A rental firm lends robots to schools, colleges and clubs, where people learn to program a machine that drives. It needs a small tracked robot platform, ready to run, with a flat top for the borrower's cameras and sensors. A wireless hand controller steers it.

Borrowers are hard on it. They spin it on the spot, drive it into walls, stop it astride door sills, tip it over and forget to switch it off. Units often go out again the next day. They must charge with the borrower's equipment still in place, and the firm's own staff must be able to change worn parts with hand tools.

The courses are written for an Arduino Uno R3 (68.6 × 53.3 mm, 9 V through a 5.5 × 2.1 mm jack) under a USB host shield, which takes the hand controller's receiver. The platform must carry both.

The maker is a small sheet-metal and machining shop. It can take on a mould or die for one part only, though it makes simple jigs itself, and one fitter builds each robot by hand.

| Need | Target or limit |
|---|---|
| Volume | 150 a year |
| Payload, driving | 2.3 kg |
| Load on top, parked | 67 N |
| Speed on the level, to the end of the charge | at least 1 m/s |
| Ramp, with payload | 20° |
| Turning on the spot, with payload | continuous on dry concrete (friction 0.7) |
| Sill, with payload | 20 mm high, including stopping astride it |
| Running time | 3 h at half speed on the level |
| Control range | 10 m |
| Fits a case, without hand controller | 370 × 300 × 220 mm inside |
| Mass, with hand controller | at most 4 kg |
| Left switched on when flat | batteries unharmed after a month |
| Surroundings | outdoors on dry ground, −10 to 45 °C |

## Design

### What the borrower's driving asks for

I plan on a 3.0 kg robot, so with payload it weighs 5.3 kg, or 52 N. The 20° ramp needs 52 × sin 20° = 18 N of pull. Turning on the spot and stopping astride the sill are harder. The first sizes the motors, the second the tracks and bearings.

### Two motors inside a 300 mm case

The body is an open tray 170 mm wide, whose side walls reach 3 mm into the track loops. Track centres are 216 mm apart and each track is 52 mm wide, so the robot is 268 mm across.

Each gearmotor reaches 108 mm inward from its wall. Two end to end would need 216 mm inside the tray and make the robot about 319 mm wide, too wide for the case. So they lie across the tray in opposite corners. The left track is driven at the front and the right at the rear, each with an idler at its other end.

Each track runs on two wheels only, 212.5 mm apart. Sprung road wheels would soften bumps, but add pivots that collect grit and need repair between rentals. The deck stands on 90 mm posts, which puts its underside 11 mm above the tracks.

### Turning on the spot sizes the motor

With no wheels between the ends, the weight rests on four points, of about 13 N each if the payload is centred. At a friction of 0.7 each resists with 9.1 N. The stance is nearly square, so about 6.5 N of that lies along the track. Two points at the 47.75 mm pitch radius need 2 × 6.5 × 0.04775 = 0.62 N m a side, and I allow 0.7 with losses. A payload behind the controller shifts the weight to the rear, and I estimate 0.77 there. The loaded ramp takes about 0.5.

I buy a 24 V, 25 W planetary gearmotor of 27:1, rated at 0.72 N m. One turn moves the track 300 mm, so its 265 rpm at 24 V gives 1.3 m/s.

### A wheel with no outer bearing

An outer plate could carry the shaft's end, but every track change would mean removing it. I hang the wheel on the gearbox's two bearings instead. They are 10 mm apart and the track's middle is 26.5 mm beyond the front one, which therefore takes 36.5 / 10 = 3.65 times the wheel's load.

Astride a sill with payload, the lower runs bend until they carry the robot. I estimate a rise of 18 mm and 75 N in each run. That is 150 N on the wheel and about 550 N on the front bearing, against a static rating of 830 N.

The drive hub is turned aluminium. The shaft's end stops on a shoulder in its bore, which places the wheel without measuring, and an M4 screw bears on the shaft's flat. The idler has a bronze bush on a steel sleeve. The axle bolt clamps the sleeve, so tightening it cannot jam the wheel.

### Tracks that stay on their teeth

A stalled motor gives 3.8 N m, or 80 N at the pitch line. Plain rubber of this section would stretch by roughly a third. Four plies of polyester cloth lie in the middle of the 3 mm band and stretch 1% at 150 N.

The track is the one part that gets a mould, because an endless reinforced band with lugs cannot be cut from sheet. It has 29 holes at 25 mm. The wheels have 12 teeth and are routed from acetal sheet, which needs no tool of its own. A tooth pointing down stays 2.75 mm above the lug tips, so only rubber meets flat ground.

A sprung idler would give way under the stall pull and let the track climb its teeth. I use a slide that is clamped by two bolts. It moves 10 mm inward to fit the track and 5 mm outward for stretch. The fitter pushes a tab with a thumb while tightening. With 100 g on the middle of the upper run, a sag of about 4 mm means 0.98 × 212.5 / (4 × 4) = 13 N of tension.

### Body and deck without moulds

The tray is 2.5 mm aluminium 5052, laser-cut, with four bends and welded corners. Only 1.15 mm of metal separates the motor's pilot hole from its screw holes, so those are drilled in a jig.

The deck is 6 mm ABS, routed. With 67 N on the free 93 mm behind the controller, midway between posts 140 mm apart, it sags about 1 mm; a 3 mm sheet would sag eight times as much.

### Batteries that survive a forgotten switch

Two 11.1 V, 2.2 Ah packs lie along the side walls, in foam-lined sheet cradles under straps. In series they hold 22.2 × 2.2 = 49 Wh. At an average of 14 W that is 3.5 h.

A power board carries a 15 A fuse, a resettable fuse for each motor, the 9 V supply and a cut-off. The cut-off opens when either pack falls to 10.2 V, then draws under 0.03 mA, and the packs lose about as much by themselves. I estimate 65 mAh left at that point, which lasts 65 / 0.06 = 1,080 h, or six weeks.

The board stands on 40 mm posts. A hand reaches the packs' plugs through the 44.5 mm gap between rear wall and deck, so the robot charges with its load in place.

### Leads and controller

A bought two-channel driver of 12 A a channel sits on a plate in the middle of the tray. Every lead unplugs at one end at least, and none crosses a moving joint. Clips on the floor hold the motors' leads. Signal and 9 V leads rise through a 25 mm hole in the deck and are tied there. The controller, a 68.6 × 53.3 mm Uno under its USB host shield, stands on a clear holder above the deck, with the radio receiver out in the open.

Borrowers tip the robot over, and without a guard it would land on the controller's wires, which reach 73 mm above the deck. A hoop of the tray's 2.5 mm sheet, 30 mm wide, stands over them with 11 mm to spare. With the loaded robot on its back, 53 N on the middle of its 86 mm span give 53 × 86 / 4 = 1,140 N mm, or 36 N/mm² against a yield of 160.

A runaway robot can trap fingers in its tracks, and the rocker switch in the rear wall is hard to hit on the move. So a latching stop button stands on the deck's front right corner. Its small contact could not break the 14 A of two stalled motors. It opens the cut-off instead, which cuts both motors and the 9 V supply; a pulled plug or a broken lead does the same. A borrower's own program may drive as soon as it has power, so freeing the button starts nothing: the cut-off stays open until the rocker switch is turned off and on. The program that the robot is lent with then also waits for a key of the gamepad before it drives. A clip under the deck holds the button's lead.

### Building and repair

The corners are welded first. Then come motors, drive wheels, slides and idlers, and the tracks with the idlers slid in. Driver, power board, batteries and posts follow, and last the deck with its controller, stop button and hoop already built up. The button's plug goes in before the deck comes down.

For repairs, the controller's three plugs are pulled, the tie above the deck is cut, and four screws free the deck. Its rear edge is lifted to pull the stop button's plug. One captive thumb screw then frees each battery strap. A track comes off after easing two nuts.

### Check against the brief

- **Volume:** met for tooling; only the track needs a mould, and three other parts use drill jigs. The fitter's hours, at three robots a week, are to be worked out.
- **Payload, 2.3 kg:** met for driving straight; turning is judged below. The clear area behind the controller is 93 mm long.
- **Parked load, 67 N:** met, with about 1 mm of sag midway between the rear posts. At a rear corner, 53 mm from its post, even a 50 mm strip sees only 67 × 53 / 300 = 12 N/mm², against about 40 for ABS.
- **Speed:** met by calculation; about 1.1 m/s at the 20.4 V cut-off, against 1.
- **Ramp:** met for torque, 0.5 of 0.72 N m. Grip is to be tested.
- **Turning:** missed with the payload behind the controller, where it needs about 0.77 N m against a continuous 0.72. With the payload centred it needs 0.7. Carpet needs about 1.0 N m and is for short spells only. Before release the gearmotor must be changed for one rated for at least 0.9 N m at 265 rpm and 24 V, a sixth above my estimate because the hoop and the stop button take the robot about 0.1 kg over the planned 3.0 kg, and no longer than this one, since the main switch lies just past the rear motor. All fuses, the stall loads and the running time must then be worked out again.
- **Sill:** missed on the gearmotor's rating, the rest to be tested. Astride it, the track's inner edge almost touches the tray's lower bend, so the tray must sit higher on its axles, and 150 N slightly exceeds the 140 N for which the gearmotor is bought. The new one must be rated for at least 180 N at the track's middle, since the 150 N is an estimate and grows with the robot's weight.
- **Driven into a wall:** missed. The tracks hit first, and 5.3 × 1.3² / 2 = 4.5 J stopped in their 7 mm of rubber puts at least 320 N on each wheel, or 1,170 N on a front bearing rated 830. The tray needs bumpers that reach past the tracks.
- **Running time:** met by calculation with the present gearmotor and new packs, at 3.4 h after the reserve left at cut-off; to be worked out again for the stronger gearmotor and tested at −10 °C. If cold or age takes over a tenth of the charge, larger packs are needed.
- **Range:** to be tested.
- **Case:** met; 329 × 268 × 211 mm with both idlers fully out.
- **Mass:** met. The budget is 3.07 kg with the gamepad. The pieces add up to nearer 3.35 kg, still inside 4 kg.
- **Left on when flat:** met by estimate, six weeks against a month.
- **Charging in place and hand-tool repair:** met; a worn idler bush is changed together with its hub. Overnight is enough: 2.2 Ah at 1.1 A takes little over 2 h.
- **Surroundings:** dry ground only, since the tray is open; the temperature range is to be tested.

Three weak spots stay open. The hoop keeps flat ground off the controller, but not a stone or a step, which takes a cover, and a fall with payload, onto the hoop or the stop button, is to be tested. If the cut-off fails closed, the stop button does nothing and only the rocker switch is left, so the firm's staff try the button at every return, with the robot on a block and its tracks turning. Before release the power board must get a second switching stage in series, opened by the same button. One screw on a flat carries each drive wheel's torque, so repeated stalls need a test; if it slips, the new gearmotor needs a keyed shaft. The stronger gearmotor is not in the model yet: it still has the 0.72 N m one.

design.py (build123d, millimetres) builds the pieces and their assembly, and ends with product, the parts list, where each made piece names the folder of its shop programs. Its other words: bodies: what moves as one, the first standing still; joins: how the copies of a body hold; joints: a tree, each at 0 in the pose drawn; stops: copies that meet at the end of a range; couples: gears, screws, belts and cables; rolls: how it runs on the floor; cables: drawn only; order: each copy with the way it comes from, and how far; show: about six seconds of the product at work; along: threaded on before the wire is fixed; beside: lies by the product; carries: the load of its use; yearly: how many are made in a year; spec: the ratings, loads, sizes and flows of such a product; drives: what moves each axis; tools: tool points with their payload; tolerances: datums, sizes and fits that matter, by piece. Part 1 of 3:

FILE: design.py
"""Small tracked robot platform: a welded aluminium tray, two moulded tracks on directly driven sprockets
an ABS deck with the controller stack, and the wireless gamepad that steers it.

X lies across the robot, Y along it (the front is -Y), Z up. Copy 1 of a pair is on the left (-X), copy 2 on the right.
"""

import functools
import math
from collections import namedtuple

from build123d import *


# Tracks and wheels
TRACK_X = 108
TRACK_WIDTH = 52
TRACK_THICK = 3
TRACK_PITCH = 25
TRACK_HOLES = 29
TRACK_HOLE_D = 11.5
CORD_WIDTH, CORD_PLY, CORD_PLIES = 50, 0.25, 4  # woven polyester in the middle of the band; the four plies together stretch 1% at 150 N
CORD_CLIMB = CORD_PLY + 0.05  # from ply to ply, with the rubber cement between them
CORD_LAP = 2 * TRACK_PITCH  # the strip's end runs this far past its start
CORD_START = TRACK_PITCH / 4 + CORD_LAP / 2  # from the middle of the upper run: both ends lie under a lug
LUG_HEIGHT = 4
LUG_WIDTH = 4.4
LUG_FLAT = 25
LUG_SPAN = 49
LUG_SWEEP = 12.5
LUG_DRAFT = 8
LUG_FADE = (8, 3)  # the wings sink toward the edge: over this width, by this much
WHEEL_D = 92.5
WHEEL_THICK, WHEEL_BORE = 8, 10.1
WHEEL_BOLT_CIRCLE = 16
WHEEL_PLATE_D, WHEEL_PLATE_BORE, WHEEL_PLATE_THICK = 40, 10.5, 2
TEETH = 12
TOOTH_TIP_D = 101  # a tooth that points down stays 2.75 above the tips of the lugs beside it
TOOTH_BASE = 6
TOOTH_LAND = 2
TOOTH_ROOT_R = 2.5
RUN_PITCHES = (TRACK_HOLES - TEETH) / 2
AXLE_Y = RUN_PITCHES * TRACK_PITCH / 2
PITCH_R = (WHEEL_D + TRACK_THICK) / 2
CORD_R = PITCH_R - CORD_PLY / 2 - (2 * CORD_PLIES - 1) * CORD_CLIMB / 4  # inside of the first ply: the winding's mean lies on the pitch line
AXLE_Z = WHEEL_D / 2 + TRACK_THICK + LUG_HEIGHT
WHEEL_X = TRACK_X - WHEEL_THICK / 2
SPROCKET_TURN = 180 / TEETH

# Holes
M3_CLEAR, M4_CLEAR, M6_CLEAR = 3.4, 4.5, 6.6
M3_PITCH, M4_PITCH, M5_PITCH = 0.5, 0.7, 0.8
CLINCH_NUTS = {3: (4.2, 6.3, 1.5), 4: (5.4, 7.9, 2)}  # self-clinching nuts: hole, body, height

# Tray
TRAY_WIDTH = 170
TRAY_LENGTH = 254
TRAY_HEIGHT = 48
TRAY_Z = 25
TRAY_SHEET = 2.5  # also the inside radius of its bends
TRAY_CORNER_GAP = 0.2
TRAY_RELIEF = 1.5
WALL_OUT = TRAY_WIDTH / 2
WALL_IN = WALL_OUT - TRAY_SHEET
FLOOR_Z = TRAY_Z + TRAY_SHEET
SWITCH_X, SWITCH_Z = -50, 53  # main switch in the rear wall
SWITCH_BODY, SWITCH_CUTOUT = (19, 12.7), (19.3, 13)  # snap-in rocker switch, 19 x 13
SWITCH_HOOK, SWITCH_SPRING = 0.6, (0.7, 6, 7)  # its side springs catch behind the wall: thickness, width, length

# Gearmotor, PM32 face: 4 x M3 on a 26 circle, pilot 20, shaft 6 with a flat
GEARBOX_D, GEARBOX_LENGTH = 32, 33
GEARBOX_FLANGE, GEARBOX_BACK = 14, 3
MOTOR_PILOT_D, MOTOR_PILOT_LENGTH = 20, 2.5
MOTOR_BOLT_CIRCLE, MOTOR_THREAD = 26, 6.5
MOTOR_PILOT_PLAY = 0.3
SHAFT_D, SHAFT_LENGTH, SHAFT_CHAMFER = 6, 20, 0.5
SHAFT_FLAT, SHAFT_FLAT_LENGTH = 2.5, 14
BEARING_D, BEARING_WIDTH, BEARING_STEP = 17, 6, 10  # 606, static rating 830 N; the front one takes 550 N when the loaded robot hangs on its tracks over a sill
GEAR_MODULE, RING_TEETH, FIRST_SUN_TEETH, OUTPUT_SUN_TEETH = 0.5, 46, 11, 11
GEAR_WIDTH, GEAR_PLAY, PLANET_PIN_D = 5, 0.2, 3
CARRIER_D, CARRIER_THICK = 21, 2.3
OUTPUT_CARRIER_Z = -GEARBOX_FLANGE - GEAR_PLAY
FIRST_CARRIER_Z = OUTPUT_CARRIER_Z - CARRIER_THICK - GEAR_WIDTH - 2 * GEAR_PLAY
OUTPUT_RATIO = 1 + RING_TEETH / OUTPUT_SUN_TEETH
FIRST_RATIO = 1 + RING_TEETH / FIRST_SUN_TEETH
CAN_D, CAN_LENGTH, CAN_WALL = 31, 68, 1.2
MAGNET_THICK, MAGNET_LENGTH = 3.5, 49
ARMATURE_D, ARMATURE_LENGTH, ARMATURE_GAP = 20.8, 45, 8
ARMATURE_Z = -GEARBOX_LENGTH - ARMATURE_GAP - ARMATURE_LENGTH / 2
ROTOR_SHAFT_D, COMMUTATOR_D = 3, 7
END_CAP_THICK, MOTOR_TAG_X, MOTOR_TAG_LENGTH = 2, 9, 5
END_CAP_Z = -GEARBOX_LENGTH - CAN_LENGTH

# Hubs and idler axles
HUB_D = 22
HUB_CHAMFER, SMALL_CHAMFER = 0.5, 0.3
DRIVE_HUB_LENGTH = 16
HUB_NOSE_D, HUB_NOSE = 19, 3  # passes inside the heads of the motor's screws
HUB_SEAT = WALL_IN + SHAFT_LENGTH - WHEEL_X + DRIVE_HUB_LENGTH  # depth of the shoulder on which the shaft's end stops
HUB_VENT_D, HUB_UNREAMED, REAM_STOCK = 4, 0.3, 0.2
HUB_PILOT_D, HUB_PILOT_LENGTH = 10, WHEEL_THICK + WHEEL_PLATE_THICK
HUB_THREAD, HUB_DRILL = 7.5, 10
LOCK_SCREW_Z, LOCK_SCREW_LENGTH = -10, 10
IDLER_HUB_LENGTH = 12.7
BUSH_SEAT, BUSH_D, BUSH_BORE, BUSH_LENGTH = 10, 10.03, 8, 25  # pressing closes the bore by 0.02
BUSH_FLANGE_D, BUSH_FLANGE = 14, 2
IDLER_END_FLOAT = 0.4
SLEEVE_D, SLEEVE_BORE, SLEEVE_EDGE = 7.94, 6.2, 0.1
SLEEVE_JOURNAL = BUSH_LENGTH + IDLER_END_FLOAT
SLEEVE_COLLAR_D, SLEEVE_COLLAR = 9.5, 7
AXLE_BOLT_LENGTH = 50

# Tension brackets
TENSION_IN, TENSION_OUT = 10, 5  # inward to fit the track, outward for its scatter and stretch
TENSION_WIDTH = 22
TENSION_REACH = 60  # from the axle to the back of the thumb tab
TENSION_TAB = 15
TENSION_TAB_R = 4
TENSION_BOLT_GAP = 41  # from the axle to the clamp bolt: a socket reaches its nut between the standoff and the pack
CLAMP_SQUARE = 5.8  # holds the neck of a DIN 603 M5 bolt, whose head no spanner reaches behind the wheel
CLAMP_BOLT_LENGTH = 16

# Deck
DECK_WIDTH, DECK_LENGTH, DECK_THICK = 178, 254, 6
DECK_HOLE_D, DECK_HOLE_Y = 25, -66
STANDOFF_X, STANDOFF_Y = 70, 77
STANDOFF_LENGTH = 90
STANDOFF_AF = 6
STANDOFF_THREAD = 10
DECK_Z = FLOOR_Z + STANDOFF_LENGTH
DECK_TOP = DECK_Z + DECK_THICK
HOOP_Y, HOOP_WIDTH, HOOP_HEIGHT, HOOP_R = -5, 30, 87, 4  # clears the controller's leads by 11 and the case's lid by 9
HOOP_LEG_X, HOOP_FOOT_X = 43, 58  # middle of a leg, end of its foot
HOOP_SCREW_X, HOOP_SCREW_Y = 51, 8
STOP_X, STOP_Y, STOP_CLIP_Y = 58, -102, -46  # stop button, and the clip that holds its lead under the deck
STOP_D, STOP_PLAY, STOP_LENGTH, STOP_SLEEVE = 22, 0.3, 26, (12, 6, 6)
STOP_COLLAR_D, STOP_HEAD_D, STOP_NUT_D, STOP_NUT = 28, 32, 28, 3
TIE_X, TIE_LOOP, TIE_WIDTH, TIE_THICK, TIE_HEAD = -6.5, (9, 4.4), 2.5, 1, (3.6, 4.4, 4)
SLACK_TIE_AT, SLACK_TIE_LEAN, TIE_LEADS = (50, -76, 59), 45, 2.1  # a second tie holds the spare length in the tray; the two leads lie this far from a tie's middle

# Board holder
POST_X, POST_YS, POST_LENGTH = 23, (-47, 10), 10
HOLDER_WIDTH, HOLDER_FRONT, HOLDER_REAR = 60, -52, 34
HOLDER_THICK, HOLDER_FLOOR, HOLDER_R = 6, 3, 3
HOLDER_RIM, HOLDER_PAD = 2.5, 6
HOLDER_REST_AT, HOLDER_REST = (-21, 10), 5  # from the controller's USB edge: under bare board, since pins crowd its fourth hole
HOLDER_RECESS_D, HOLDER_RECESS = 6.5, 1  # sinks the rear screws clear of the controller's solder tails
HOLDER_RIMS = ((-40, -31), (-15, 4), (9, 29))  # stretches of the side rims
HOLDER_Z = DECK_TOP + POST_LENGTH

# Controller and host shield: Arduino Uno R3 outline, holes and headers, measured from the middle of its USB edge
PCB = 1.6
PIN_PITCH, PIN, PLUG_GRIP = 2.54, 0.8, 0.03
UNO_WIDTH, UNO_LENGTH, UNO_Y = 53.3, 68.6, -38
UNO_HOLES = ((24.1, 14), (19.05, 66), (-8.9, 66), (-24.1, 15.2))
HEADER_X, HEADER_HEIGHT = 24.1, 8.5
DIGITAL_PINS = ((18.8, 10), (45.7, 8))  # first pin and count of each strip
POWER_PINS = ((27.9, 8), (50.8, 6))
ICSP_PINS = ((-19.6, 18.3), (-1.3, 64.9))  # middles of the two blocks of 2 x 3
TAIL_D, TAIL_LENGTH = 1.6, 1.8  # soldered pins under the controller
SHIELD_GAP, SHIELD_PIN_DEPTH = 11.2, 5
USB_B_X, USB_B_Y, USB_B = -11.4, -6.4, (12, 16.3, 10.9)
JACK_X, JACK_Y, JACK, JACK_AXIS = 19, -2, (9, 13, 10.9), 6.5  # 5.5 x 2.1 barrel jack
USB_A_X, USB_A_Y, USB_A = 12, -2, (13.2, 14, 5.8)
USB_A_PLUG, USB_A_DEPTH, USB_A_AXIS = (12, 4.5), 11, 3.6
BARREL_D, BARREL_DEPTH, BARREL_GRIP = 5.5, 9, 21
SIGNAL_PLUG_Y, SIGNAL_PLUG_HEIGHT = DIGITAL_PINS[1][0] + 1.5 * PIN_PITCH, 14  # pins 6 and 5
GROUND_PLUG_Y = DIGITAL_PINS[0][0] + 3 * PIN_PITCH  # pin GND
BARREL_RIBS = (15.2, 17, 18.8)
UNO_Z = HOLDER_Z + HOLDER_THICK
SHIELD_Z = UNO_Z + PCB + SHIELD_GAP

# Batteries in their cradles
PACK_WIDTH, PACK_LENGTH, PACK_HEIGHT = 25, 105, 34
FOAM_THICK, FOAM_SQUEEZE, FOAM_R = 3, 1, 2  # self-adhesive foam keeps the packs off the metal
FOAM_PAD, FOAM_BUMPER, FOAM_BUMPER_Z = (18, 58), (14, 12), 10
PACK_GAP = FOAM_THICK - FOAM_SQUEEZE
PACK_X = WALL_IN - PACK_GAP - PACK_WIDTH / 2
CRADLE_SHEET = 1.5  # also the inside radius of its bends
CRADLE_TAB_WIDTH, CRADLE_END_TAB, CRADLE_SIDE_TAB, CRADLE_SIDE_TAB_Y = 17, 23, 20, 41
CRADLE_BACK = 10  # from the middle of the pack toward the wall
STRAP_LENGTH, STRAP_FOOT, STRAP_TOP, STRAP_R = 60, 14.5, 26, 2
STRAP_HOLE_X, STRAP_SCREW_Y, CRADLE_SCREW_YS = -24, 20, (-20, 0)
STRAP_LOCATOR_D = 7  # the strap's foot drops over the cradle's nuts
THUMB_D, THUMB_LENGTH, THUMB_KNURL = 8, 52, 12
THUMB_SHANK, THUMB_THREAD = 8, 4.6  # M4
CLIP_GROOVE_D, CLIP_D, CLIP_THICK, CLIP_Z = 3.2, 7, 0.6, -2.35  # DIN 6799 3.2 keeps the thumb screw in the strap
CLIP_GROOVE, CLIP_ROOM = CLIP_THICK + 0.05, 8
PACK_SIDE = -PACK_WIDTH / 2 - PACK_GAP
STRAP_HEIGHT = PACK_HEIGHT + 2 * PACK_GAP + CRADLE_SHEET
PACK_SEAT = CRADLE_SHEET + PACK_GAP
PACK_Z = FLOOR_Z + PACK_SEAT

# Electronics plate and cable clips
PLATE_WIDTH, PLATE_FRONT, PLATE_REAR, PLATE_THICK, PLATE_R = 76, -30, 36, 8, 4
PLATE_SCREW_X, PLATE_SCREW_YS = 31, (-22, 28)
SPACER_D, SPACER_LENGTH = 6, 4
CABLE_CLIP, CABLE_CLIP_WAY, CABLE_CLIP_WALL = (15, 12), (9, 4), 1.2
CABLE_CLIPS = ((-17, -56), (0, 66))
PLATE_TOP = FLOOR_Z + PLATE_THICK
BOARD_Z = PLATE_TOP + SPACER_LENGTH

# Motor driver, Sabertooth 2x12
DRIVER_Y = 3
DRIVER_WIDTH, DRIVER_LENGTH, DRIVER_HEIGHT, DRIVER_BASE = 75, 59, 17, 3
DRIVER_SINK_WIDTH, DRIVER_FINS, DRIVER_FIN = 13, 10, 2.4
DRIVER_HOLES = (38.1, 50.8)
DRIVER_POWER_AT, DRIVER_SIGNAL_AT = (0, 24), (-4, -19)
POWER_TERMINAL = (5.08, 9.8, 13.8)  # pitch, depth, height
SIGNAL_TERMINAL = (3.5, 7, 9)
TERMINAL_MOUTH = 0.33  # height of the wire, as a share of the block's
DRIVER_TOP = BOARD_Z + DRIVER_BASE + PCB

# Power board: joins the packs in series, fuses them, cuts off when either is flat, guards the motors and feeds the controller.
# It stands on posts, so that a hand reaches the packs' plugs over the rear wall with the deck on
POWER_Y, POWER_POST = 66, 40
POWER_WIDTH, POWER_LENGTH, POWER_R = 100, 44, 2
POWER_HOLES, POWER_HOLE_D = (68, 30), 3.2
XT60, XT60_PITCH, XT60_NOSE, XT60_WALL, XT60_HOLE_D = (15.5, 8.1, 8), 7.2, 6.5, 0.8, 4.5
PACK_SOCKETS = ((-24, 12, 270), (24, 12, 90))  # x, y, turn
Series = namedtuple("Series", "pitch end depth height mated post hole")
VH, XH = Series(3.96, 2.9, 9.7, 9.7, 16.5, 1.14, 1.7), Series(2.5, 2.45, 5.75, 7, 9.8, 0.64, 1)  # JST, shrouded and keyed
SOCKET_WALL, SOCKET_FLOOR, SOCKET_KEY = 0.8, 2.5, 2.4
VH_PEG_AT, VH_PEG_HOLE = (-1.5, 3.4), 1.45  # from post 1: it lets the socket into the board one way only
WIRE_SOCKETS = {"Balance": (XH, 4, ((-44, 13, 90), (44, 13, 90))),  # series, ways, places; each kind fits only its own
                "Switch": (VH, 4, ((0, 9, 0),)),
                "Driver": (VH, 8, ((0, -15.5, 0),)),
                "Motor": (VH, 2, ((-23.5, -15.5, 0), (23.5, -15.5, 0))),
                "Supply": (XH, 2, ((-44, -17, 180),)),
                "Stop": (XH, 3, ((44, -17, 180),))}
POWER_Z = FLOOR_Z + POWER_POST
POWER_TOP = POWER_Z + PCB

# Gamepad, in its own frame: X to the right, Y toward the shoulders, Z out of its face
PAD_AT, PAD_YAW, PAD_LEAN = (-4.5, -186, 71.8), 17, 47.5
PAD_ROWS = ((0, -35, 25, -37, -1, 4), (15, -35, 25, -37, -1, 4), (28, -36, 35, -38, -1, 3.6), (37, -41, 39, -39, -1, 3.2),
            (46, -53, 41, -39, -1, 3), (56, -64, 39, -36, -1, 2.7), (64, -67, 35, -34, -1, 2.5), (72, -65, 25, -32, -3, 2.3),
            (77, -58, 10, -29, -6, 2.2), (80, -47, -8, -24, -10, 2), (81, -34, -20, -19, -15, 2))  # x, y0, y1, z0, z1, fullness
PAD_DROOP, PAD_DROOP_FROM, PAD_DROOP_OVER = 13, -10, 59  # the handles bend back
PAD_SEAM_Z, PAD_SEAM_SLOPE = -22, 8
PAD_POD_X, PAD_POD_D, PAD_POD_RIM, PAD_DISH = 46, 48, 1.2, (36, 42)
PAD_STICK_X, PAD_STICK_Y, PAD_STICK_POD_D, PAD_STICK_WELL_D = 22.5, -27, 34, 25
PAD_BUTTON_GAP, PAD_BUTTON_D, PAD_CROSS_D, PAD_SEAT = 12, 11.5, 28, 2
PAD_PANEL_Z = -0.6
PAD_HOME_Y, PAD_HOME, PAD_HOME_GAP = 6.5, (18, 13.5), 0.5
PAD_LAMP_AT, PAD_LAMP_D = (-7, -4.5), 3
PAD_KEYS = ((-16.5, 9.5), (16.5, 9.5), (-14.5, -2), (12.5, -2))
PAD_GRIP_AT, PAD_GRIP = (87, -35), (18, 43)

BOTTOM = (Align.CENTER, Align.CENTER, Align.MIN)
TOP = (Align.CENTER, Align.CENTER, Align.MAX)
FRONT = (Align.CENTER, Align.MIN, Align.MIN)

STANDOFFS = [(x, y) for x in (-STANDOFF_X, STANDOFF_X) for y in (-STANDOFF_Y, STANDOFF_Y)]
FRONT_POSTS, REAR_POSTS = ([(-POST_X, y), (POST_X, y)] for y in POST_YS)
POSTS = FRONT_POSTS + REAR_POSTS[::-1]
HOOP_SCREWS = [(x, HOOP_Y + y) for x in (-HOOP_SCREW_X, HOOP_SCREW_X) for y in (-HOOP_SCREW_Y, HOOP_SCREW_Y)]
UNO_SCREWS = [(x, UNO_Y + y) for x, y in UNO_HOLES[:3]]
PLATE_SCREWS = [(x, y) for x in (-PLATE_SCREW_X, PLATE_SCREW_X) for y in PLATE_SCREW_YS]
CRADLE_HOLES = [(STRAP_HOLE_X, y) for y in CRADLE_SCREW_YS]
CRADLE_SCREWS = [(side * (PACK_X + x), side * y) for side in (-1, 1) for x, y in CRADLE_HOLES]
STRAP_SCREWS = [(side * (PACK_X + STRAP_HOLE_X), side * STRAP_SCREW_Y) for side in (-1, 1)]
DRIVER_SCREWS = [(i * DRIVER_HOLES[0] / 2, DRIVER_Y + j * DRIVER_HOLES[1] / 2) for i in (-1, 1) for j in (-1, 1)]
POWER_SCREWS = [(i * POWER_HOLES[0] / 2, POWER_Y + j * POWER_HOLES[1] / 2) for i in (-1, 1) for j in (-1, 1)]


def bolt_circle(diameter):
    """Four places at 45 degrees to the axes."""
    return [(diameter / 2 * math.cos(a), diameter / 2 * math.sin(a)) for a in map(math.radians, range(45, 360, 90))]


def circles_at(part, z):
    return part.edges().filter_by(GeomType.CIRCLE).filter_by_position(Axis.Z, z - 0.01, z + 0.01).sort_by(SortBy.RADIUS)


def bent_strip(points, thickness, plane=Plane.XY):
    """The section of a sheet whose middle runs through the points, bent at an inside radius of one thickness."""
    with BuildSketch(plane) as section:
        with BuildLine():
            FilletPolyline(*points, radius=1.5 * thickness)
        trace(line_width=thickness)
    return section.sketch


# Chassis

def side_wall_holes():
    """Openings of the right wall, with X along the robot and the origin midway between the axles."""
    with BuildSketch() as holes:
        with Locations((AXLE_Y, 0)):
            Circle((MOTOR_PILOT_D + MOTOR_PILOT_PLAY) / 2)
        with Locations((-AXLE_Y + (TENSION_IN - TENSION_OUT) / 2, 0)):
            SlotOverall(TENSION_IN + TENSION_OUT + M6_CLEAR, M6_CLEAR)
        with Locations((-AXLE_Y + TENSION_BOLT_GAP, 0)):
            RectangleRounded(CLAMP_SQUARE, CLAMP_SQUARE, 0.5)
    return holes.sketch


def floor_holes():
    with BuildSketch() as holes:
        with Locations(*STANDOFFS, *PLATE_SCREWS, *POWER_SCREWS, *CRADLE_SCREWS):
            Circle(M3_CLEAR / 2)
        with Locations(*STRAP_SCREWS):
            Circle(CLINCH_NUTS[4][0] / 2)
    return holes.sketch


def make_tray():
    t = TRAY_SHEET
    with BuildPart() as tray:
        for plane, across, along in ((Plane.XZ, TRAY_WIDTH, TRAY_LENGTH), (Plane.YZ, TRAY_LENGTH, TRAY_WIDTH)):
            half = (across - t) / 2
            section = bent_strip([(-half, TRAY_HEIGHT), (-half, t / 2), (half, t / 2), (half, TRAY_HEIGHT)], t, plane)
            extrude(section, amount=along / 2 - 2 * t, both=True)
            with BuildSketch(plane):  # above the corner reliefs the walls reach into the corners
                with Locations((-half, TRAY_HEIGHT), (half, TRAY_HEIGHT)):
                    Rectangle(t, TRAY_HEIGHT - 2 * t - TRAY_RELIEF, align=(Align.CENTER, Align.MAX))
            extrude(amount=along / 2 - t - TRAY_CORNER_GAP, both=True)
        for side in (-1, 1):
            wall = Plane((side * WALL_IN, 0, AXLE_Z - TRAY_Z), x_dir=(0, side, 0), z_dir=(side, 0, 0))
            extrude(wall * side_wall_holes(), amount=t, mode=Mode.SUBTRACT)
            with Locations(*[wall.location * Pos(AXLE_Y + x, y) for x, y in bolt_circle(MOTOR_BOLT_CIRCLE)]):
                Cylinder(M3_CLEAR / 2, t, align=BOTTOM, mode=Mode.SUBTRACT)
        with Locations((SWITCH_X, TRAY_LENGTH / 2, SWITCH_Z - TRAY_Z)):
            Box(SWITCH_CUTOUT[0], 4 * t, SWITCH_CUTOUT[1], mode=Mode.SUBTRACT)
        extrude(floor_holes(), amount=t, mode=Mode.SUBTRACT)
    return tray.part


def make_corner_weld():
    """The TIG bead that closes an open corner of the tray, dressed round."""
    with BuildPart() as bead:
        with BuildSketch() as section:
            Rectangle(TRAY_SHEET + TRAY_CORNER_GAP, TRAY_SHEET + TRAY_CORNER_GAP, align=Align.MAX)
            fillet(section.vertices().sort_by_distance((0, 0))[0], TRAY_SHEET)
        extrude(amount=TRAY_HEIGHT - 1.5 * TRAY_SHEET)
    return bead.part


def tension_holes():
    with BuildSketch() as holes:
        Circle(M6_CLEAR / 2)
        with Locations((TENSION_BOLT_GAP - (TENSION_IN - TENSION_OUT) / 2, 0)):
            RectangleRounded(TENSION_IN + TENSION_OUT + CLAMP_SQUARE, CLAMP_SQUARE, 0.5)
    return holes.sketch


def make_tension_bracket():
    """With both nuts eased, the thumb pushes it out with 3 to 5 kgf and holds it there while they are tightened. It is set right when 100 g
    on the middle of the upper run sink that 3.5 to 4.5 below a straight edge: 11 to 16 N in each run, so that neither goes slack in a turn."""
    t = TRAY_SHEET
    with BuildPart() as bracket:
        corner = TENSION_REACH - t / 2
        extrude(bent_strip([(0, t / 2), (corner, t / 2), (corner, TENSION_TAB)], t, Plane.XZ), amount=TENSION_WIDTH / 2, both=True)
        fillet(bracket.edges().filter_by(Axis.X).group_by(Axis.Z)[-1], TENSION_TAB_R)
        Cylinder(TENSION_WIDTH / 2, t, align=BOTTOM)
        extrude(tension_holes(), amount=t, mode=Mode.SUBTRACT)
    return bracket.part


def make_deck():
    with BuildPart() as deck:
        Box(DECK_WIDTH, DECK_LENGTH, DECK_THICK, align=BOTTOM)
        with Locations(*STANDOFFS, *POSTS, *HOOP_SCREWS):
            Hole(M3_CLEAR / 2)
        with Locations((0, DECK_HOLE_Y)):
            Hole(DECK_HOLE_D / 2)
        with Locations((STOP_X, STOP_Y)):
            Hole((STOP_D + STOP_PLAY) / 2)
    return deck.part


def make_hoop():
    """Keeps the ground off the controller and its leads when the robot lies on its back. Its feet hold the nuts of four screws from under the deck."""
    t = TRAY_SHEET
    with BuildPart() as hoop:
        half = [(HOOP_FOOT_X, t / 2), (HOOP_LEG_X, t / 2), (HOOP_LEG_X, HOOP_HEIGHT - t / 2)]
        extrude(bent_strip([(-x, z) for x, z in half] + half[::-1], t, Plane.XZ), amount=HOOP_WIDTH / 2, both=True)
        ends = hoop.edges().filter_by(Axis.Z).group_by(Axis.X)
        fillet(ends[0] + ends[-1], HOOP_R)
        with GridLocations(2 * HOOP_SCREW_X, 2 * HOOP_SCREW_Y, 2, 2):
            Cylinder(CLINCH_NUTS[3][0] / 2, t, align=BOTTOM, mode=Mode.SUBTRACT)
    return hoop.part


def make_stop_button():
    """Z = 0 is the deck's top. The body goes down through the deck, and a ring nut holds it from below."""
    with BuildPart() as stop:
        Cylinder(STOP_D / 2, STOP_LENGTH, align=TOP)
        Cylinder(STOP_COLLAR_D / 2, 3, align=BOTTOM)
        Cylinder(10, 12, align=BOTTOM)
        with Locations((0, 0, 10)):
            Cylinder(STOP_HEAD_D / 2, 12, align=BOTTOM)
        fillet(circles_at(stop, 22), 3)
        with Locations((0, 0, -STOP_LENGTH)):
            Box(*STOP_SLEEVE, align=TOP)  # sleeve over its two solder tags
    return stop.part


def holder_lands():
    """What stands up from the holder's floor: the side rims, a pad under each screw of the controller, and a rest under its free corner."""
    edge = HOLDER_WIDTH / 2
    with BuildSketch() as lands:
        for start, end in HOLDER_RIMS:
            with Locations(*[(side * (edge - HOLDER_RIM / 2), (start + end) / 2) for side in (-1, 1)]):
                RectangleRounded(HOLDER_RIM, end - start, 0.8)
        with Locations(*UNO_SCREWS):
            Circle(HOLDER_PAD / 2)
        with Locations((HOLDER_REST_AT[0], UNO_Y + HOLDER_REST_AT[1])):
            Circle(HOLDER_REST / 2)
    return lands.sketch


def holder_outline():
    with BuildSketch() as outline:
        with Locations((0, (HOLDER_FRONT + HOLDER_REAR) / 2)):
            RectangleRounded(HOLDER_WIDTH, HOLDER_REAR - HOLDER_FRONT, HOLDER_R)
    return outline.sketch


def make_board_holder():
    with BuildPart() as holder:
        extrude(holder_outline(), amount=HOLDER_FLOOR)
        extrude(holder_lands(), amount=HOLDER_THICK)
        with Locations(*FRONT_POSTS):
            Hole(M3_CLEAR / 2)
        with Locations(*[(x, y, HOLDER_FLOOR) for x, y in REAR_POSTS]):
            CounterBoreHole(M3_CLEAR / 2, HOLDER_RECESS_D / 2, HOLDER_RECESS, HOLDER_FLOOR)
        with Locations(*UNO_SCREWS):
            Hole(3 / 2)
    return holder.part


def make_electronics_plate():
    with BuildPart() as plate:
        with BuildSketch():
            with Locations((0, (PLATE_FRONT + PLATE_REAR) / 2)):
                RectangleRounded(PLATE_WIDTH, PLATE_REAR - PLATE_FRONT, PLATE_R)
        extrude(amount=PLATE_THICK)
        with Locations(*PLATE_SCREWS, *DRIVER_SCREWS):
            Hole(3 / 2)
    return plate.part


def cradle_floor():
    """The flat of the cradle between its bends, with the ledge on which the strap stands."""
    t = CRADLE_SHEET
    with BuildSketch() as floor:
        with Locations((CRADLE_BACK, 0)):
            Rectangle(CRADLE_BACK - PACK_SIDE - t, PACK_LENGTH + 2 * PACK_GAP - 2 * t, align=(Align.MAX, Align.CENTER))
        with Locations((PACK_SIDE - STRAP_FOOT, 0)):
            Rectangle(STRAP_FOOT + t, STRAP_LENGTH, align=(Align.MIN, Align.CENTER))
        fillet(floor.vertices().group_by(Axis.X)[0], STRAP_R)
        with Locations(*CRADLE_HOLES):
            Circle(CLINCH_NUTS[3][0] / 2, mode=Mode.SUBTRACT)
        with Locations((STRAP_HOLE_X - CLIP_ROOM, STRAP_SCREW_Y)):
            SlotCenterToCenter(2 * CLIP_ROOM, CLIP_ROOM, mode=Mode.SUBTRACT)
    return floor.sketch


def cradle_tabs():
    """Where the bend of each tab starts, the way it points, and the tab's height."""
    end = PACK_LENGTH / 2 + PACK_GAP - CRADLE_SHEET
    return [((0, side * end), side * 90, CRADLE_END_TAB) for side in (-1, 1)] + [((PACK_SIDE + CRADLE_SHEET, side * CRADLE_SIDE_TAB_Y), 180, CRADLE_SIDE_TAB) for side in (-1, 1)]


def make_battery_cradle():
    t, half = CRADLE_SHEET, CRADLE_TAB_WIDTH / 2
    with BuildPart() as cradle:
        extrude(cradle_floor(), amount=t)
        for root, way, height in cradle_tabs():
            place = Location(root, way)
            extrude(place * bent_strip([(-1, t / 2), (1.5 * t, t / 2), (1.5 * t, height - half)], t, Plane.XZ), amount=half, both=True)
            with Locations(place * Pos(1.5 * t, 0, height - half)):
                Cylinder(half, t, rotation=(0, 90, 0))
    return cradle.part


def strap_holes():
    with BuildSketch() as holes:
        with Locations(*CRADLE_HOLES):
            Circle(STRAP_LOCATOR_D / 2)
        with Locations((STRAP_HOLE_X, STRAP_SCREW_Y)):
            Circle(M4_CLEAR / 2)
    return holes.sketch


def make_battery_strap():
    t = CRADLE_SHEET
    web = PACK_SIDE - t / 2
    with BuildPart() as strap:
        points = [(PACK_SIDE - STRAP_FOOT, t / 2), (web, t / 2), (web, STRAP_HEIGHT - t / 2), (PACK_SIDE - t + STRAP_TOP, STRAP_HEIGHT - t / 2)]
        extrude(bent_strip(points, t, Plane.XZ), amount=STRAP_LENGTH / 2, both=True)
        ends = strap.edges().filter_by(Axis.Z).group_by(Axis.X)
        fillet(ends[0] + ends[-1], STRAP_R)
        extrude(strap_holes(), amount=t, mode=Mode.SUBTRACT)
    return strap.part


def make_thumb_screw():
    """Frees a strap from above, without a tool; its knurled end stands clear of strap and driver. Z = 0 is its shoulder."""
    with BuildPart() as screw:
        Cylinder(THUMB_D / 2, THUMB_LENGTH, align=BOTTOM)
        Cylinder(4 / 2, THUMB_SHANK, align=TOP)
        chamfer([*circles_at(screw, THUMB_LENGTH), circles_at(screw, 0)[-1], *circles_at(screw, -THUMB_SHANK)], HUB_CHAMFER)
        with BuildSketch(Plane.XY.offset(CLIP_Z)):
            Circle(THUMB_D / 2)
            Circle(CLIP_GROOVE_D / 2, mode=Mode.SUBTRACT)
        extrude(amount=CLIP_GROOVE, mode=Mode.SUBTRACT)
    return screw.part


def make_foam(size):
    with BuildPart() as pad:
        with BuildSketch():
            RectangleRounded(*size, FOAM_R)
        extrude(amount=FOAM_THICK)
    return pad.part


def make_foam_pad():
    return make_foam(FOAM_PAD)


def make_foam_bumper():
    return make_foam(FOAM_BUMPER)


# Running gear. Wheels, hubs and axles have Z along the axle, pointing away from the tray.

def track_station(pitches):
    """The outer face of the track, so many pitches on from the top of the front wheel: X the way it runs, Z outward."""
    half_loop, along = divmod(pitches % TRACK_HOLES, TRACK_HOLES / 2)
    angle = 90 + 360 * min(along, TEETH / 2) / TEETH
    run = max(along - TEETH / 2, 0) * TRACK_PITCH
    place = Rot(0, 0, 180 * half_loop) * Pos(run - AXLE_Y, 0) * Rot(0, 0, angle) * Pos(WHEEL_D / 2 + TRACK_THICK, 0)
    return Plane(place * Plane.YZ.location)


def cord_turn(r, start, end):
    """One turn of a face of the winding, from the upper run round to the upper run. It climbs one ply on the rear curve."""
    Line((start, r), (-AXLE_Y, r))
    ThreePointArc((-AXLE_Y, r), (-AXLE_Y - r, 0), (-AXLE_Y, -r))
    Line((-AXLE_Y, -r), (AXLE_Y, -r))
    TangentArc((AXLE_Y, -r), (AXLE_Y, r + CORD_CLIMB), tangent=(1, 0))
    Line((AXLE_Y, r + CORD_CLIMB), (end, r + CORD_CLIMB))


def cord_section():
    stations = [CORD_START] * CORD_PLIES + [CORD_START - CORD_LAP]
    with BuildSketch() as section:
        with BuildLine():
            for r in (CORD_R, CORD_R + CORD_PLY):
                for k in range(CORD_PLIES):
                    cord_turn(r + k * CORD_CLIMB, stations[k], stations[k + 1])
            for x, r in ((stations[0], CORD_R), (stations[-1], CORD_R + CORD_PLIES * CORD_CLIMB)):
                Line((x, r), (x, r + CORD_PLY))
        make_face()
    return section.sketch


def cord_room():
    """The winding as one cemented band, without its holes."""
    with BuildPart() as room:
        with BuildSketch():
            for r, x, mode in ((CORD_R + CORD_PLY + (CORD_PLIES - 1) * CORD_CLIMB, CORD_START - CORD_LAP, Mode.ADD), (CORD_R, CORD_START, Mode.SUBTRACT)):
                with BuildLine():
                    cord_turn(r, x, x)
                    Line((x, r), (x, r + CORD_CLIMB))
                make_face(mode=mode)
        extrude(amount=CORD_WIDTH / 2, both=True)
    return room.part


def make_track_cord():
    """Carries the track's pull on its pitch line: one strip, wound four times round and lapped, so that four whole plies cross every section."""
    with BuildPart() as cord:
        extrude(cord_section(), amount=CORD_WIDTH / 2, both=True)
        with Locations(*[track_station(k) for k in range(TRACK_HOLES)]):
            Cylinder(TRACK_HOLE_D / 2, 4 * TRACK_THICK, mode=Mode.SUBTRACT)
    return cord.part


def track_body(holes=range(TRACK_HOLES)):
    """The whole track, cord and rubber."""
    inner, outer = WHEEL_D / 2, WHEEL_D / 2 + TRACK_THICK
    root = TRACK_THICK / 2  # the lugs start inside the band, so that they meet it on the curves too
    half = LUG_WIDTH / 2 + root * math.tan(math.radians(LUG_DRAFT))
    with BuildPart() as lug:
        with BuildSketch(Plane.XY.offset(-root)):
            middle = [(-LUG_SWEEP / 2, -LUG_SPAN / 2), (LUG_SWEEP / 2, -LUG_FLAT / 2), (LUG_SWEEP / 2, LUG_FLAT / 2), (-LUG_SWEEP / 2, LUG_SPAN / 2)]
            wing = half * math.hypot(1, 2 * LUG_SWEEP / (LUG_SPAN - LUG_FLAT))
            ahead = [(x + (half if x > 0 else wing), y + (0 if x < 0 else math.copysign(wing - half, y))) for x, y in middle]
            behind = [(x - (half if x > 0 else wing), y - (0 if x < 0 else math.copysign(wing - half, y))) for x, y in middle]
            Polygon(*ahead, *behind[::-1], align=None)
        extrude(amount=root + LUG_HEIGHT + 0.5, taper=LUG_DRAFT)
    with BuildPart() as crown:
        with BuildSketch():
            SlotCenterToCenter(2 * AXLE_Y, 2 * (outer + LUG_HEIGHT))
        extrude(amount=TRACK_WIDTH / 2, both=True)
        chamfer(crown.faces().sort_by(Axis.Z)[0].edges(), LUG_FADE[1], LUG_FADE[0], reference=crown.faces().sort_by(Axis.Z)[0])
        chamfer(crown.faces().sort_by(Axis.Z)[-1].edges(), LUG_FADE[1], LUG_FADE[0], reference=crown.faces().sort_by(Axis.Z)[-1])
    with BuildPart() as track:
        with BuildSketch():
            SlotCenterToCenter(2 * AXLE_Y, 2 * outer)
            SlotCenterToCenter(2 * AXLE_Y, 2 * inner, mode=Mode.SUBTRACT)
        extrude(amount=TRACK_WIDTH / 2, both=True)
        with Locations(*[track_station(k + 0.25) for k in range(TRACK_HOLES)]):
            add(lug.part)
        add(crown.part, mode=Mode.INTERSECT)
        with Locations(*[track_station(k) for k in holes]):
            Cylinder(TRACK_HOLE_D / 2, 4 * TRACK_THICK, mode=Mode.SUBTRACT)
    return track.part


def make_track():
    """The rubber round the cord."""
    with BuildPart() as track:
        add(track_body())
        add(cord_room(), mode=Mode.SUBTRACT)
    return track.part


def wheel_outline():
    root = math.sqrt(WHEEL_D ** 2 - TOOTH_BASE ** 2) / 2
    with BuildSketch() as outline:
        Circle(WHEEL_D / 2)
        with PolarLocations(0, TEETH):
            Polygon((root - 1, -TOOTH_BASE / 2 - 0.4), (TOOTH_TIP_D / 2, -TOOTH_LAND / 2), (TOOTH_TIP_D / 2, TOOTH_LAND / 2), (root - 1, TOOTH_BASE / 2 + 0.4), align=None)
        fillet([v for v in outline.vertices() if math.hypot(v.X, v.Y) < WHEEL_D / 2 + 0.1], TOOTH_ROOT_R)
    return outline.sketch


def make_toothed_wheel():
    with BuildPart() as wheel:
        extrude(wheel_outline(), amount=WHEEL_THICK)
        Hole(WHEEL_BORE / 2)
        with Locations(*bolt_circle(WHEEL_BOLT_CIRCLE)):
            Hole(M3_CLEAR / 2)
    return wheel.part


def make_wheel_plate():
    """The round plate on the outside of each wheel, under its four screws."""
    with BuildPart() as plate:
        Cylinder(WHEEL_PLATE_D / 2, WHEEL_PLATE_THICK, align=BOTTOM)
        Hole(WHEEL_PLATE_BORE / 2)
        with Locations(*bolt_circle(WHEEL_BOLT_CIRCLE)):
            Hole(M3_CLEAR / 2)
    return plate.part


def make_drive_hub():
    """The wheel seats on Z = 0. The hub goes on until the shaft's end meets the shoulder in its bore; the lock screw comes in along Y onto the flat."""
    with BuildPart() as hub:
        Cylinder(HUB_D / 2, DRIVE_HUB_LENGTH - HUB_NOSE, align=TOP)
        Cylinder(HUB_NOSE_D / 2, DRIVE_HUB_LENGTH, align=TOP)
        Cylinder(HUB_PILOT_D / 2, HUB_PILOT_LENGTH, align=BOTTOM)
        Hole(HUB_VENT_D / 2)
        with Locations((0, 0, -DRIVE_HUB_LENGTH)):
            Cylinder((SHAFT_D - REAM_STOCK) / 2, HUB_SEAT, align=BOTTOM, mode=Mode.SUBTRACT)
            Cylinder(SHAFT_D / 2, HUB_SEAT - HUB_UNREAMED, align=BOTTOM, mode=Mode.SUBTRACT)
        shoulders = [circles_at(hub, z)[-1] for z in (0, HUB_NOSE - DRIVE_HUB_LENGTH)]
        chamfer([*circles_at(hub, -DRIVE_HUB_LENGTH), *shoulders, *circles_at(hub, HUB_PILOT_LENGTH)], HUB_CHAMFER)
        with Locations(*bolt_circle(WHEEL_BOLT_CIRCLE)):
            Cylinder(3 / 2, HUB_THREAD, align=TOP, mode=Mode.SUBTRACT)
            Cylinder((3 - M3_PITCH) / 2, HUB_DRILL, align=TOP, mode=Mode.SUBTRACT)
        with Locations((0, HUB_D / 2, LOCK_SCREW_Z)):
            Cylinder(4 / 2, HUB_D, rotation=(90, 0, 0), mode=Mode.SUBTRACT)
    return hub.part


def make_idler_hub():
    with BuildPart() as hub:
        Cylinder(HUB_D / 2, IDLER_HUB_LENGTH, align=TOP)
        Hole(BUSH_SEAT / 2)
        chamfer(hub.edges().filter_by(GeomType.CIRCLE), HUB_CHAMFER)
        with Locations(*bolt_circle(WHEEL_BOLT_CIRCLE)):
            Cylinder(3 / 2, HUB_THREAD, align=TOP, mode=Mode.SUBTRACT)
            Hole((3 - M3_PITCH) / 2)
    return hub.part


def make_idler_bush():
    """Pressed through the idler's hub; its free end centres the wheel."""
    with BuildPart() as bush:
        Cylinder(BUSH_FLANGE_D / 2, BUSH_FLANGE, align=BOTTOM)
        Cylinder(BUSH_D / 2, BUSH_LENGTH, align=BOTTOM)
        Hole(BUSH_BORE / 2)
        chamfer([*circles_at(bush, 0), *circles_at(bush, BUSH_LENGTH)], SMALL_CHAMFER)
    return bush.part


def make_axle_sleeve():
    """The axle bolt clamps it to the wall, at 4 N m, on a foot whose edge is only broken; the idler runs greased on its journal, between the washer and the collar."""
    with BuildPart() as sleeve:
        Cylinder(SLEEVE_D / 2, SLEEVE_JOURNAL, align=BOTTOM)
        with Locations((0, 0, SLEEVE_JOURNAL)):
            Cylinder(SLEEVE_COLLAR_D / 2, SLEEVE_COLLAR, align=BOTTOM)
        Hole(SLEEVE_BORE / 2)
        chamfer(circles_at(sleeve, 0)[-1], SLEEVE_EDGE)
        chamfer(circles_at(sleeve, SLEEVE_JOURNAL + SLEEVE_COLLAR)[-1], SMALL_CHAMFER)
    return sleeve.part


# Gearmotor, bought as one unit. Z = 0 is its mounting face. Gears are drawn as their pitch cylinders

def planet_orbit(sun_teeth):
    return GEAR_MODULE * (RING_TEETH + sun_teeth) / 4


def add_carrier(z, sun_teeth):
    """A carrier's disc below z, with its three planet pins."""
    with Locations((0, 0, z)):
        Cylinder(CARRIER_D / 2, CARRIER_THICK, align=TOP)
        with PolarLocations(planet_orbit(sun_teeth), 3):
            Cylinder(PLANET_PIN_D / 2, CARRIER_THICK + GEAR_PLAY + GEAR_WIDTH, align=TOP)


def make_gearbox_housing():
    with BuildPart() as housing:
        Cylinder(GEARBOX_D / 2, GEARBOX_LENGTH, align=TOP)
        chamfer(housing.edges().filter_by(GeomType.CIRCLE), 0.4)
        Cylinder(MOTOR_PILOT_D / 2, MOTOR_PILOT_LENGTH, align=BOTTOM)
        chamfer(circles_at(housing, MOTOR_PILOT_LENGTH), 0.3)
        Hole(SHAFT_D / 2 + 0.5)
        with Locations((0, 0, -GEARBOX_FLANGE)):
            Cylinder(BEARING_D / 2, BEARING_STEP + BEARING_WIDTH, align=BOTTOM, mode=Mode.SUBTRACT)
            Cylinder(GEAR_MODULE * RING_TEETH / 2, GEARBOX_LENGTH - GEARBOX_FLANGE - GEARBOX_BACK, align=TOP, mode=Mode.SUBTRACT)
        with Locations(*bolt_circle(MOTOR_BOLT_CIRCLE)):
            Cylinder(3 / 2, MOTOR_THREAD, align=TOP, mode=Mode.SUBTRACT)
    return housing.part


def make_gearbox_bearing():
    with BuildPart() as bearing:
        Cylinder(BEARING_D / 2, BEARING_WIDTH, align=BOTTOM)
        chamfer(bearing.edges().filter_by(GeomType.CIRCLE), 0.2)
        Hole(SHAFT_D / 2 + 0.02)
    return bearing.part


def make_gearbox_output():
    with BuildPart() as output:
        with Locations((0, 0, SHAFT_LENGTH)):
            Cylinder((SHAFT_D - 0.02) / 2, SHAFT_LENGTH - OUTPUT_CARRIER_Z, align=TOP)
        chamfer(circles_at(output, SHAFT_LENGTH), SHAFT_CHAMFER)
        with Locations((0, SHAFT_FLAT, SHAFT_LENGTH)):
            Box(SHAFT_D, SHAFT_D, SHAFT_FLAT_LENGTH, align=(Align.CENTER, Align.MIN, Align.MAX), mode=Mode.SUBTRACT)
        add_carrier(OUTPUT_CARRIER_Z, OUTPUT_SUN_TEETH)
    return output.part


def make_first_carrier():
    with BuildPart() as carrier:
        add_carrier(FIRST_CARRIER_Z, FIRST_SUN_TEETH)
        with Locations((0, 0, FIRST_CARRIER_Z)):
            Cylinder(GEAR_MODULE * OUTPUT_SUN_TEETH / 2, GEAR_WIDTH + GEAR_PLAY, align=BOTTOM)
    return carrier.part


def make_planet(sun_teeth):
    with BuildPart() as planet:
        Cylinder((GEAR_MODULE * (RING_TEETH - sun_teeth) / 2 - GEAR_PLAY) / 2, GEAR_WIDTH, align=TOP)
        Hole(PLANET_PIN_D / 2)
    return planet.part


def make_motor_can():
    with BuildPart() as can:
        with Locations((0, 0, -GEARBOX_LENGTH)):
            Cylinder(CAN_D / 2, CAN_LENGTH, align=TOP)
        fillet(circles_at(can, -GEARBOX_LENGTH), 1)
        with Locations((0, 0, -GEARBOX_LENGTH - CAN_WALL)):
            Cylinder(CAN_D / 2 - CAN_WALL, CAN_LENGTH, align=TOP, mode=Mode.SUBTRACT)
        Hole(ROTOR_SHAFT_D / 2 + 0.02)
    return can.part


def make_motor_magnet():
    with BuildPart() as magnet:
        with BuildSketch(Plane.XZ):
            with Locations((CAN_D / 2 - CAN_WALL - MAGNET_THICK / 2, ARMATURE_Z)):
                Rectangle(MAGNET_THICK, MAGNET_LENGTH)
        revolve(axis=Axis.Z, revolution_arc=130)
    return magnet.part


def make_motor_rotor():
    pinion_z = FIRST_CARRIER_Z - CARRIER_THICK - GEAR_PLAY
    with BuildPart() as rotor:
        with Locations((0, 0, ARMATURE_Z)):
            Cylinder(ARMATURE_D / 2, ARMATURE_LENGTH)
            with PolarLocations(ARMATURE_D / 2, 5):
                Box(3, 1.5, ARMATURE_LENGTH, mode=Mode.SUBTRACT)
            Cylinder(ARMATURE_D / 2 - 2, ARMATURE_LENGTH + 6)  # winding heads
        with Locations((0, 0, END_CAP_Z + GEAR_PLAY)):
            Cylinder(COMMUTATOR_D / 2, 6, align=BOTTOM)
        with Locations((0, 0, pinion_z)):
            Cylinder(GEAR_MODULE * FIRST_SUN_TEETH / 2, GEAR_WIDTH, align=TOP)
            Cylinder(ROTOR_SHAFT_D / 2, pinion_z - END_CAP_Z + END_CAP_THICK + 2, align=TOP)
    return rotor.part


def make_motor_end_cap():
    with BuildPart() as cap:
        with Locations((0, 0, END_CAP_Z)):
            Cylinder(CAN_D / 2, END_CAP_THICK, align=TOP)
            Cylinder(5, END_CAP_THICK + 2.5, align=TOP)
            with Locations((-MOTOR_TAG_X, 0), (MOTOR_TAG_X, 0)):
                Box(2.5, 3, END_CAP_THICK + MOTOR_TAG_LENGTH, align=TOP)  # sleeved solder tags
            with Locations((-COMMUTATOR_D / 2 - 3.1, 0), (COMMUTATOR_D / 2 + 3.1, 0)):
                Box(6, 3, 4.5, align=BOTTOM)  # brushes
        Hole(ROTOR_SHAFT_D / 2 + 0.02)
    return cap.part


# Supply and motor driver

def make_battery():
    with BuildPart() as pack:
        Box(PACK_WIDTH, PACK_LENGTH, PACK_HEIGHT, align=BOTTOM)
        fillet(pack.edges(), 2)
    return pack.part


def socket_pegs(kind):
    series, ways, _ = WIRE_SOCKETS[kind]
    return [Pos(VH_PEG_AT[0] - (ways - 1) * series.pitch / 2, VH_PEG_AT[1])] if series is VH else []


def make_power_board():
    with BuildPart() as board:
        with BuildSketch():
            RectangleRounded(POWER_WIDTH, POWER_LENGTH, POWER_R)
            with GridLocations(*POWER_HOLES, 2, 2):
                Circle(POWER_HOLE_D / 2, mode=Mode.SUBTRACT)
            rows = [(places, ways, series.pitch, series.hole) for series, ways, places in WIRE_SOCKETS.values()]
            for places, ways, pitch, d in [(PACK_SOCKETS, 2, XT60_PITCH, XT60_HOLE_D), *rows]:
                with Locations(*[Location((x, y), turn) for x, y, turn in places]):
                    with GridLocations(pitch, 0, ways, 1):
                        Circle(d / 2, mode=Mode.SUBTRACT)
            with Locations(*[Location((x, y), turn) * peg for kind, (_, _, places) in WIRE_SOCKETS.items() for x, y, turn in places for peg in socket_pegs(kind)]):
                Circle(VH_PEG_HOLE / 2, mode=Mode.SUBTRACT)
        extrude(amount=PCB)
    return board.part


def xt60_outline(less=0):
    """Two cut corners key the plug."""
    with BuildSketch() as outline:
        Rectangle(XT60[0] - 2 * less, XT60[1] - 2 * less)
        chamfer(outline.vertices().group_by(Axis.X)[0], 2.5 - less / 2)
    return outline.sketch


def make_battery_socket():
    with BuildPart() as socket:
        extrude(xt60_outline(), amount=XT60[2])
        extrude(Pos(0, 0, XT60[2]) * xt60_outline(XT60_WALL), amount=-XT60_NOSE, mode=Mode.SUBTRACT)
        with GridLocations(XT60_PITCH, 0, 2, 1):
            Cylinder(XT60_HOLE_D / 2 - 0.1, PCB + 2, align=TOP)
    return socket.part


def make_battery_plug():
    with BuildPart() as plug:
        extrude(xt60_outline(), amount=XT60[2])
        extrude(xt60_outline(XT60_WALL - PLUG_GRIP / 2), amount=-XT60_NOSE)
    return plug.part


def socket_size(kind):
    series, ways, _ = WIRE_SOCKETS[kind]
    return (ways - 1) * series.pitch + 2 * series.end, series.depth


def make_wire_socket(kind):
    """Posts in a row along X, in a shroud whose slot takes the plug's key."""
    (series, ways, _), (length, depth) = WIRE_SOCKETS[kind], socket_size(kind)
    with BuildPart() as socket:
        Box(length, depth, series.height, align=BOTTOM)
        with Locations((0, 0, SOCKET_FLOOR)):
            Box(length - 2 * SOCKET_WALL, depth - 2 * SOCKET_WALL, series.height, align=BOTTOM, mode=Mode.SUBTRACT)
            Box(SOCKET_KEY + 0.2, depth, series.height, align=FRONT, mode=Mode.SUBTRACT)
        with GridLocations(series.pitch, 0, ways, 1):
            Box(series.post, series.post, PCB + 2, align=TOP)
        for peg in socket_pegs(kind):
            with Locations(peg):
                Cylinder(VH_PEG_HOLE / 2 - 0.1, PCB, align=TOP)
    return socket.part


def make_wire_plug(kind):
    (series, _, _), (length, depth) = WIRE_SOCKETS[kind], socket_size(kind)
    with BuildPart() as plug:
        with Locations((0, 0, series.mated)):
            Box(length - 2 * SOCKET_WALL + PLUG_GRIP, depth - 2 * SOCKET_WALL + PLUG_GRIP, series.mated - SOCKET_FLOOR, align=TOP)
            Box(SOCKET_KEY, depth / 2, series.mated - SOCKET_FLOOR, align=(Align.CENTER, Align.MIN, Align.MAX))
            Box(length, depth, 1, align=TOP)  # finger grip
    return plug.part


def make_cable_clip():
    """A self-adhesive base with a hook over the leads, which run along Y."""
    (width, height), t = CABLE_CLIP_WAY, CABLE_CLIP_WALL
    with BuildPart() as clip:
        Box(*CABLE_CLIP, t, align=BOTTOM)
        Box(width + 2 * t, CABLE_CLIP[1] / 2, height + 2 * t, align=BOTTOM)
        with Locations((0, 0, t)):
            Box(width, CABLE_CLIP[1], height, align=BOTTOM, mode=Mode.SUBTRACT)
            Box(width, CABLE_CLIP[1], t, align=(Align.MIN, Align.CENTER, Align.MIN), mode=Mode.SUBTRACT)
    return clip.part

def make_terminal_block(ways, size):
    """Screw terminals in a row along X; the wires come in from -Y."""
    pitch, depth, height = size
    with BuildPart() as block:
        Box(ways * pitch, depth, height, align=BOTTOM)
        chamfer(block.edges().filter_by(Axis.X).group_by(Axis.Z)[-1], depth / 5)
        with GridLocations(pitch, 0, ways, 1):
            with Locations((0, 0, height)):
                Cylinder(0.37 * pitch, 1.5, align=TOP, mode=Mode.SUBTRACT)
            with Locations((0, -depth / 2, TERMINAL_MOUTH * height)):
                Box(0.66 * pitch, depth, 0.7 * pitch, mode=Mode.SUBTRACT)
    return block.part


def make_main_switch():
    with BuildPart() as switch:
        Box(*SWITCH_BODY, 11, align=TOP)
        Box(21, 15, 2, align=BOTTOM)
        with BuildSketch(Plane.XZ):
            Polygon((-8, 2), (8, 2), (8, 5), (0, 3.2), (-8, 3), align=None)
        extrude(amount=5, both=True)
        with Locations((-3.5, 0), (3.5, 0)):
            Box(0.8, 4.8, 17.1, align=TOP)
        (thick, width, length), edge, catch = SWITCH_SPRING, SWITCH_BODY[0] / 2, -TRAY_SHEET - 0.05
        with GridLocations(2 * edge - thick - SWITCH_HOOK, 0, 2, 1):
            Box(thick + SWITCH_HOOK, width + 1, length - catch, align=TOP, mode=Mode.SUBTRACT)
        with BuildSketch(Plane.XZ):
            Polygon((edge - thick, catch - length), (edge, catch - length), (edge + SWITCH_HOOK, catch), (edge, catch), (edge, catch / 2), (edge - thick, catch / 2), align=None)
            mirror(about=Plane.YZ)
        extrude(amount=width / 2, both=True)
    return switch.part


def make_driver_heat_sink():
    with BuildPart() as sink:
        Box(DRIVER_WIDTH, DRIVER_LENGTH, DRIVER_BASE, align=BOTTOM)
        with GridLocations(DRIVER_WIDTH - DRIVER_SINK_WIDTH, 0, 2, 1):
            with GridLocations(0, (DRIVER_LENGTH - DRIVER_FIN) / (DRIVER_FINS - 1), 1, DRIVER_FINS):
                Box(DRIVER_SINK_WIDTH, DRIVER_FIN, DRIVER_HEIGHT, align=BOTTOM)
        with GridLocations(DRIVER_WIDTH - 2 * DRIVER_SINK_WIDTH + DRIVER_BASE, 0, 2, 1):
            Box(DRIVER_BASE, DRIVER_LENGTH, DRIVER_HEIGHT, align=BOTTOM)
        with GridLocations(*DRIVER_HOLES, 2, 2):
            Hole(3.2 / 2)
    return sink.part


def make_driver_board():
    with BuildPart() as board:
        Box(DRIVER_WIDTH - 2 * DRIVER_SINK_WIDTH - 1, DRIVER_LENGTH, PCB, align=BOTTOM)
        with GridLocations(34, 9, 2, 4):
            Box(9, 6.5, PCB + 2.3, align=BOTTOM)  # bridge transistors
        with Locations((0, -6)):
            Box(7, 7, PCB + 1, align=BOTTOM)  # microcontroller
        with GridLocations(*DRIVER_HOLES, 2, 2):
            Hole(3.2 / 2)
    return board.part


def make_capacitor(diameter, height):
    with BuildPart() as can:
        Cylinder(diameter / 2, height, align=BOTTOM)
        fillet(circles_at(can, height), 0.5)
    return can.part


def make_mode_switch():
    with BuildPart() as switch:
        Box(10, 6, 4, align=BOTTOM)
        with GridLocations(1.5, 0, 6, 1):
            Box(0.8, 1.6, 5, align=BOTTOM)
    return switch.part


# Controller stack

def pin_rows(strips):
    return [(0, first + k * PIN_PITCH) for first, count in strips for k in range(count)]


def header_pins():
    return [(side * HEADER_X, y) for side, strips in ((-1, DIGITAL_PINS), (1, POWER_PINS)) for _, y in pin_rows(strips)]


def uno_outline():
    half = UNO_WIDTH / 2
    with BuildSketch() as outline:
        Polygon((-half, 0), (half, 0), (half, 66), (24.1, 66), (21.6, UNO_LENGTH), (-11.4, UNO_LENGTH), (-14, 66), (-25, 66), (-half, 64.5), align=None)
    return outline.sketch


def make_controller_board():
    with BuildPart() as board:
        extrude(uno_outline(), amount=PCB)
        with Locations(*UNO_HOLES):
            Hole(3.2 / 2)
        blocks = [Location(middle, turn) * pin for middle, turn in zip(ICSP_PINS, (0, 90)) for pin in GridLocations(PIN_PITCH, PIN_PITCH, 2, 3).locations]
        with Locations(*header_pins(), *blocks):
            Cone(PIN / 2, TAIL_D / 2, TAIL_LENGTH, align=TOP)
    return board.part


def make_header(strips, stacking=False):
    """A row of 2.54 mm sockets; a stacking header has long pins for the board below."""
    pins = pin_rows(strips)
    with BuildPart() as header:
        for first, count in strips:
            with Locations((0, first - PIN_PITCH / 2)):
                Box(PIN_PITCH, count * PIN_PITCH, HEADER_HEIGHT, align=FRONT)
        with Locations(pins[0]):
            Box(PIN_PITCH / 2, pins[-1][1] - pins[0][1], 0.6, align=FRONT)
        with Locations(*[(x, y, HEADER_HEIGHT) for x, y in pins]):
            Box(PIN - PLUG_GRIP, PIN - PLUG_GRIP, SHIELD_PIN_DEPTH + 1, align=TOP, mode=Mode.SUBTRACT)
        if stacking:
            with Locations(*pins):
                Box(PIN, PIN, PCB + SHIELD_GAP - HEADER_HEIGHT + SHIELD_PIN_DEPTH, align=TOP)
    return header.part


def make_usb_b_socket():
    with BuildPart() as socket:
        Box(*USB_B, align=FRONT)
        with BuildSketch(Plane.XZ) as mouth:
            with Locations((0, USB_B[2] / 2)):
                Rectangle(8.5, 7.8)
                chamfer(mouth.vertices().group_by(Axis.Y)[-1], 1.4)
                Rectangle(5.6, 3.2, mode=Mode.SUBTRACT)
        extrude(amount=-9, mode=Mode.SUBTRACT)
    return socket.part


def make_power_jack():
    with BuildPart() as jack:
        Box(*JACK, align=FRONT)
        with Locations((0, 0, JACK_AXIS)):
            Cylinder((BARREL_D - PLUG_GRIP) / 2, 2 * BARREL_DEPTH + 1, rotation=(90, 0, 0), mode=Mode.SUBTRACT)
    return jack.part


def make_chip(width, length, height):
    with BuildPart() as chip:
        Box(width, length, height, align=BOTTOM)
        chamfer(chip.edges().group_by(Axis.Z)[-1], 0.4)
    return chip.part


def make_shield_board():
    with BuildPart() as board:
        extrude(uno_outline(), amount=PCB)
        with Locations(*header_pins()):
            Box(PIN, PIN, PCB, align=BOTTOM, mode=Mode.SUBTRACT)
    return board.part
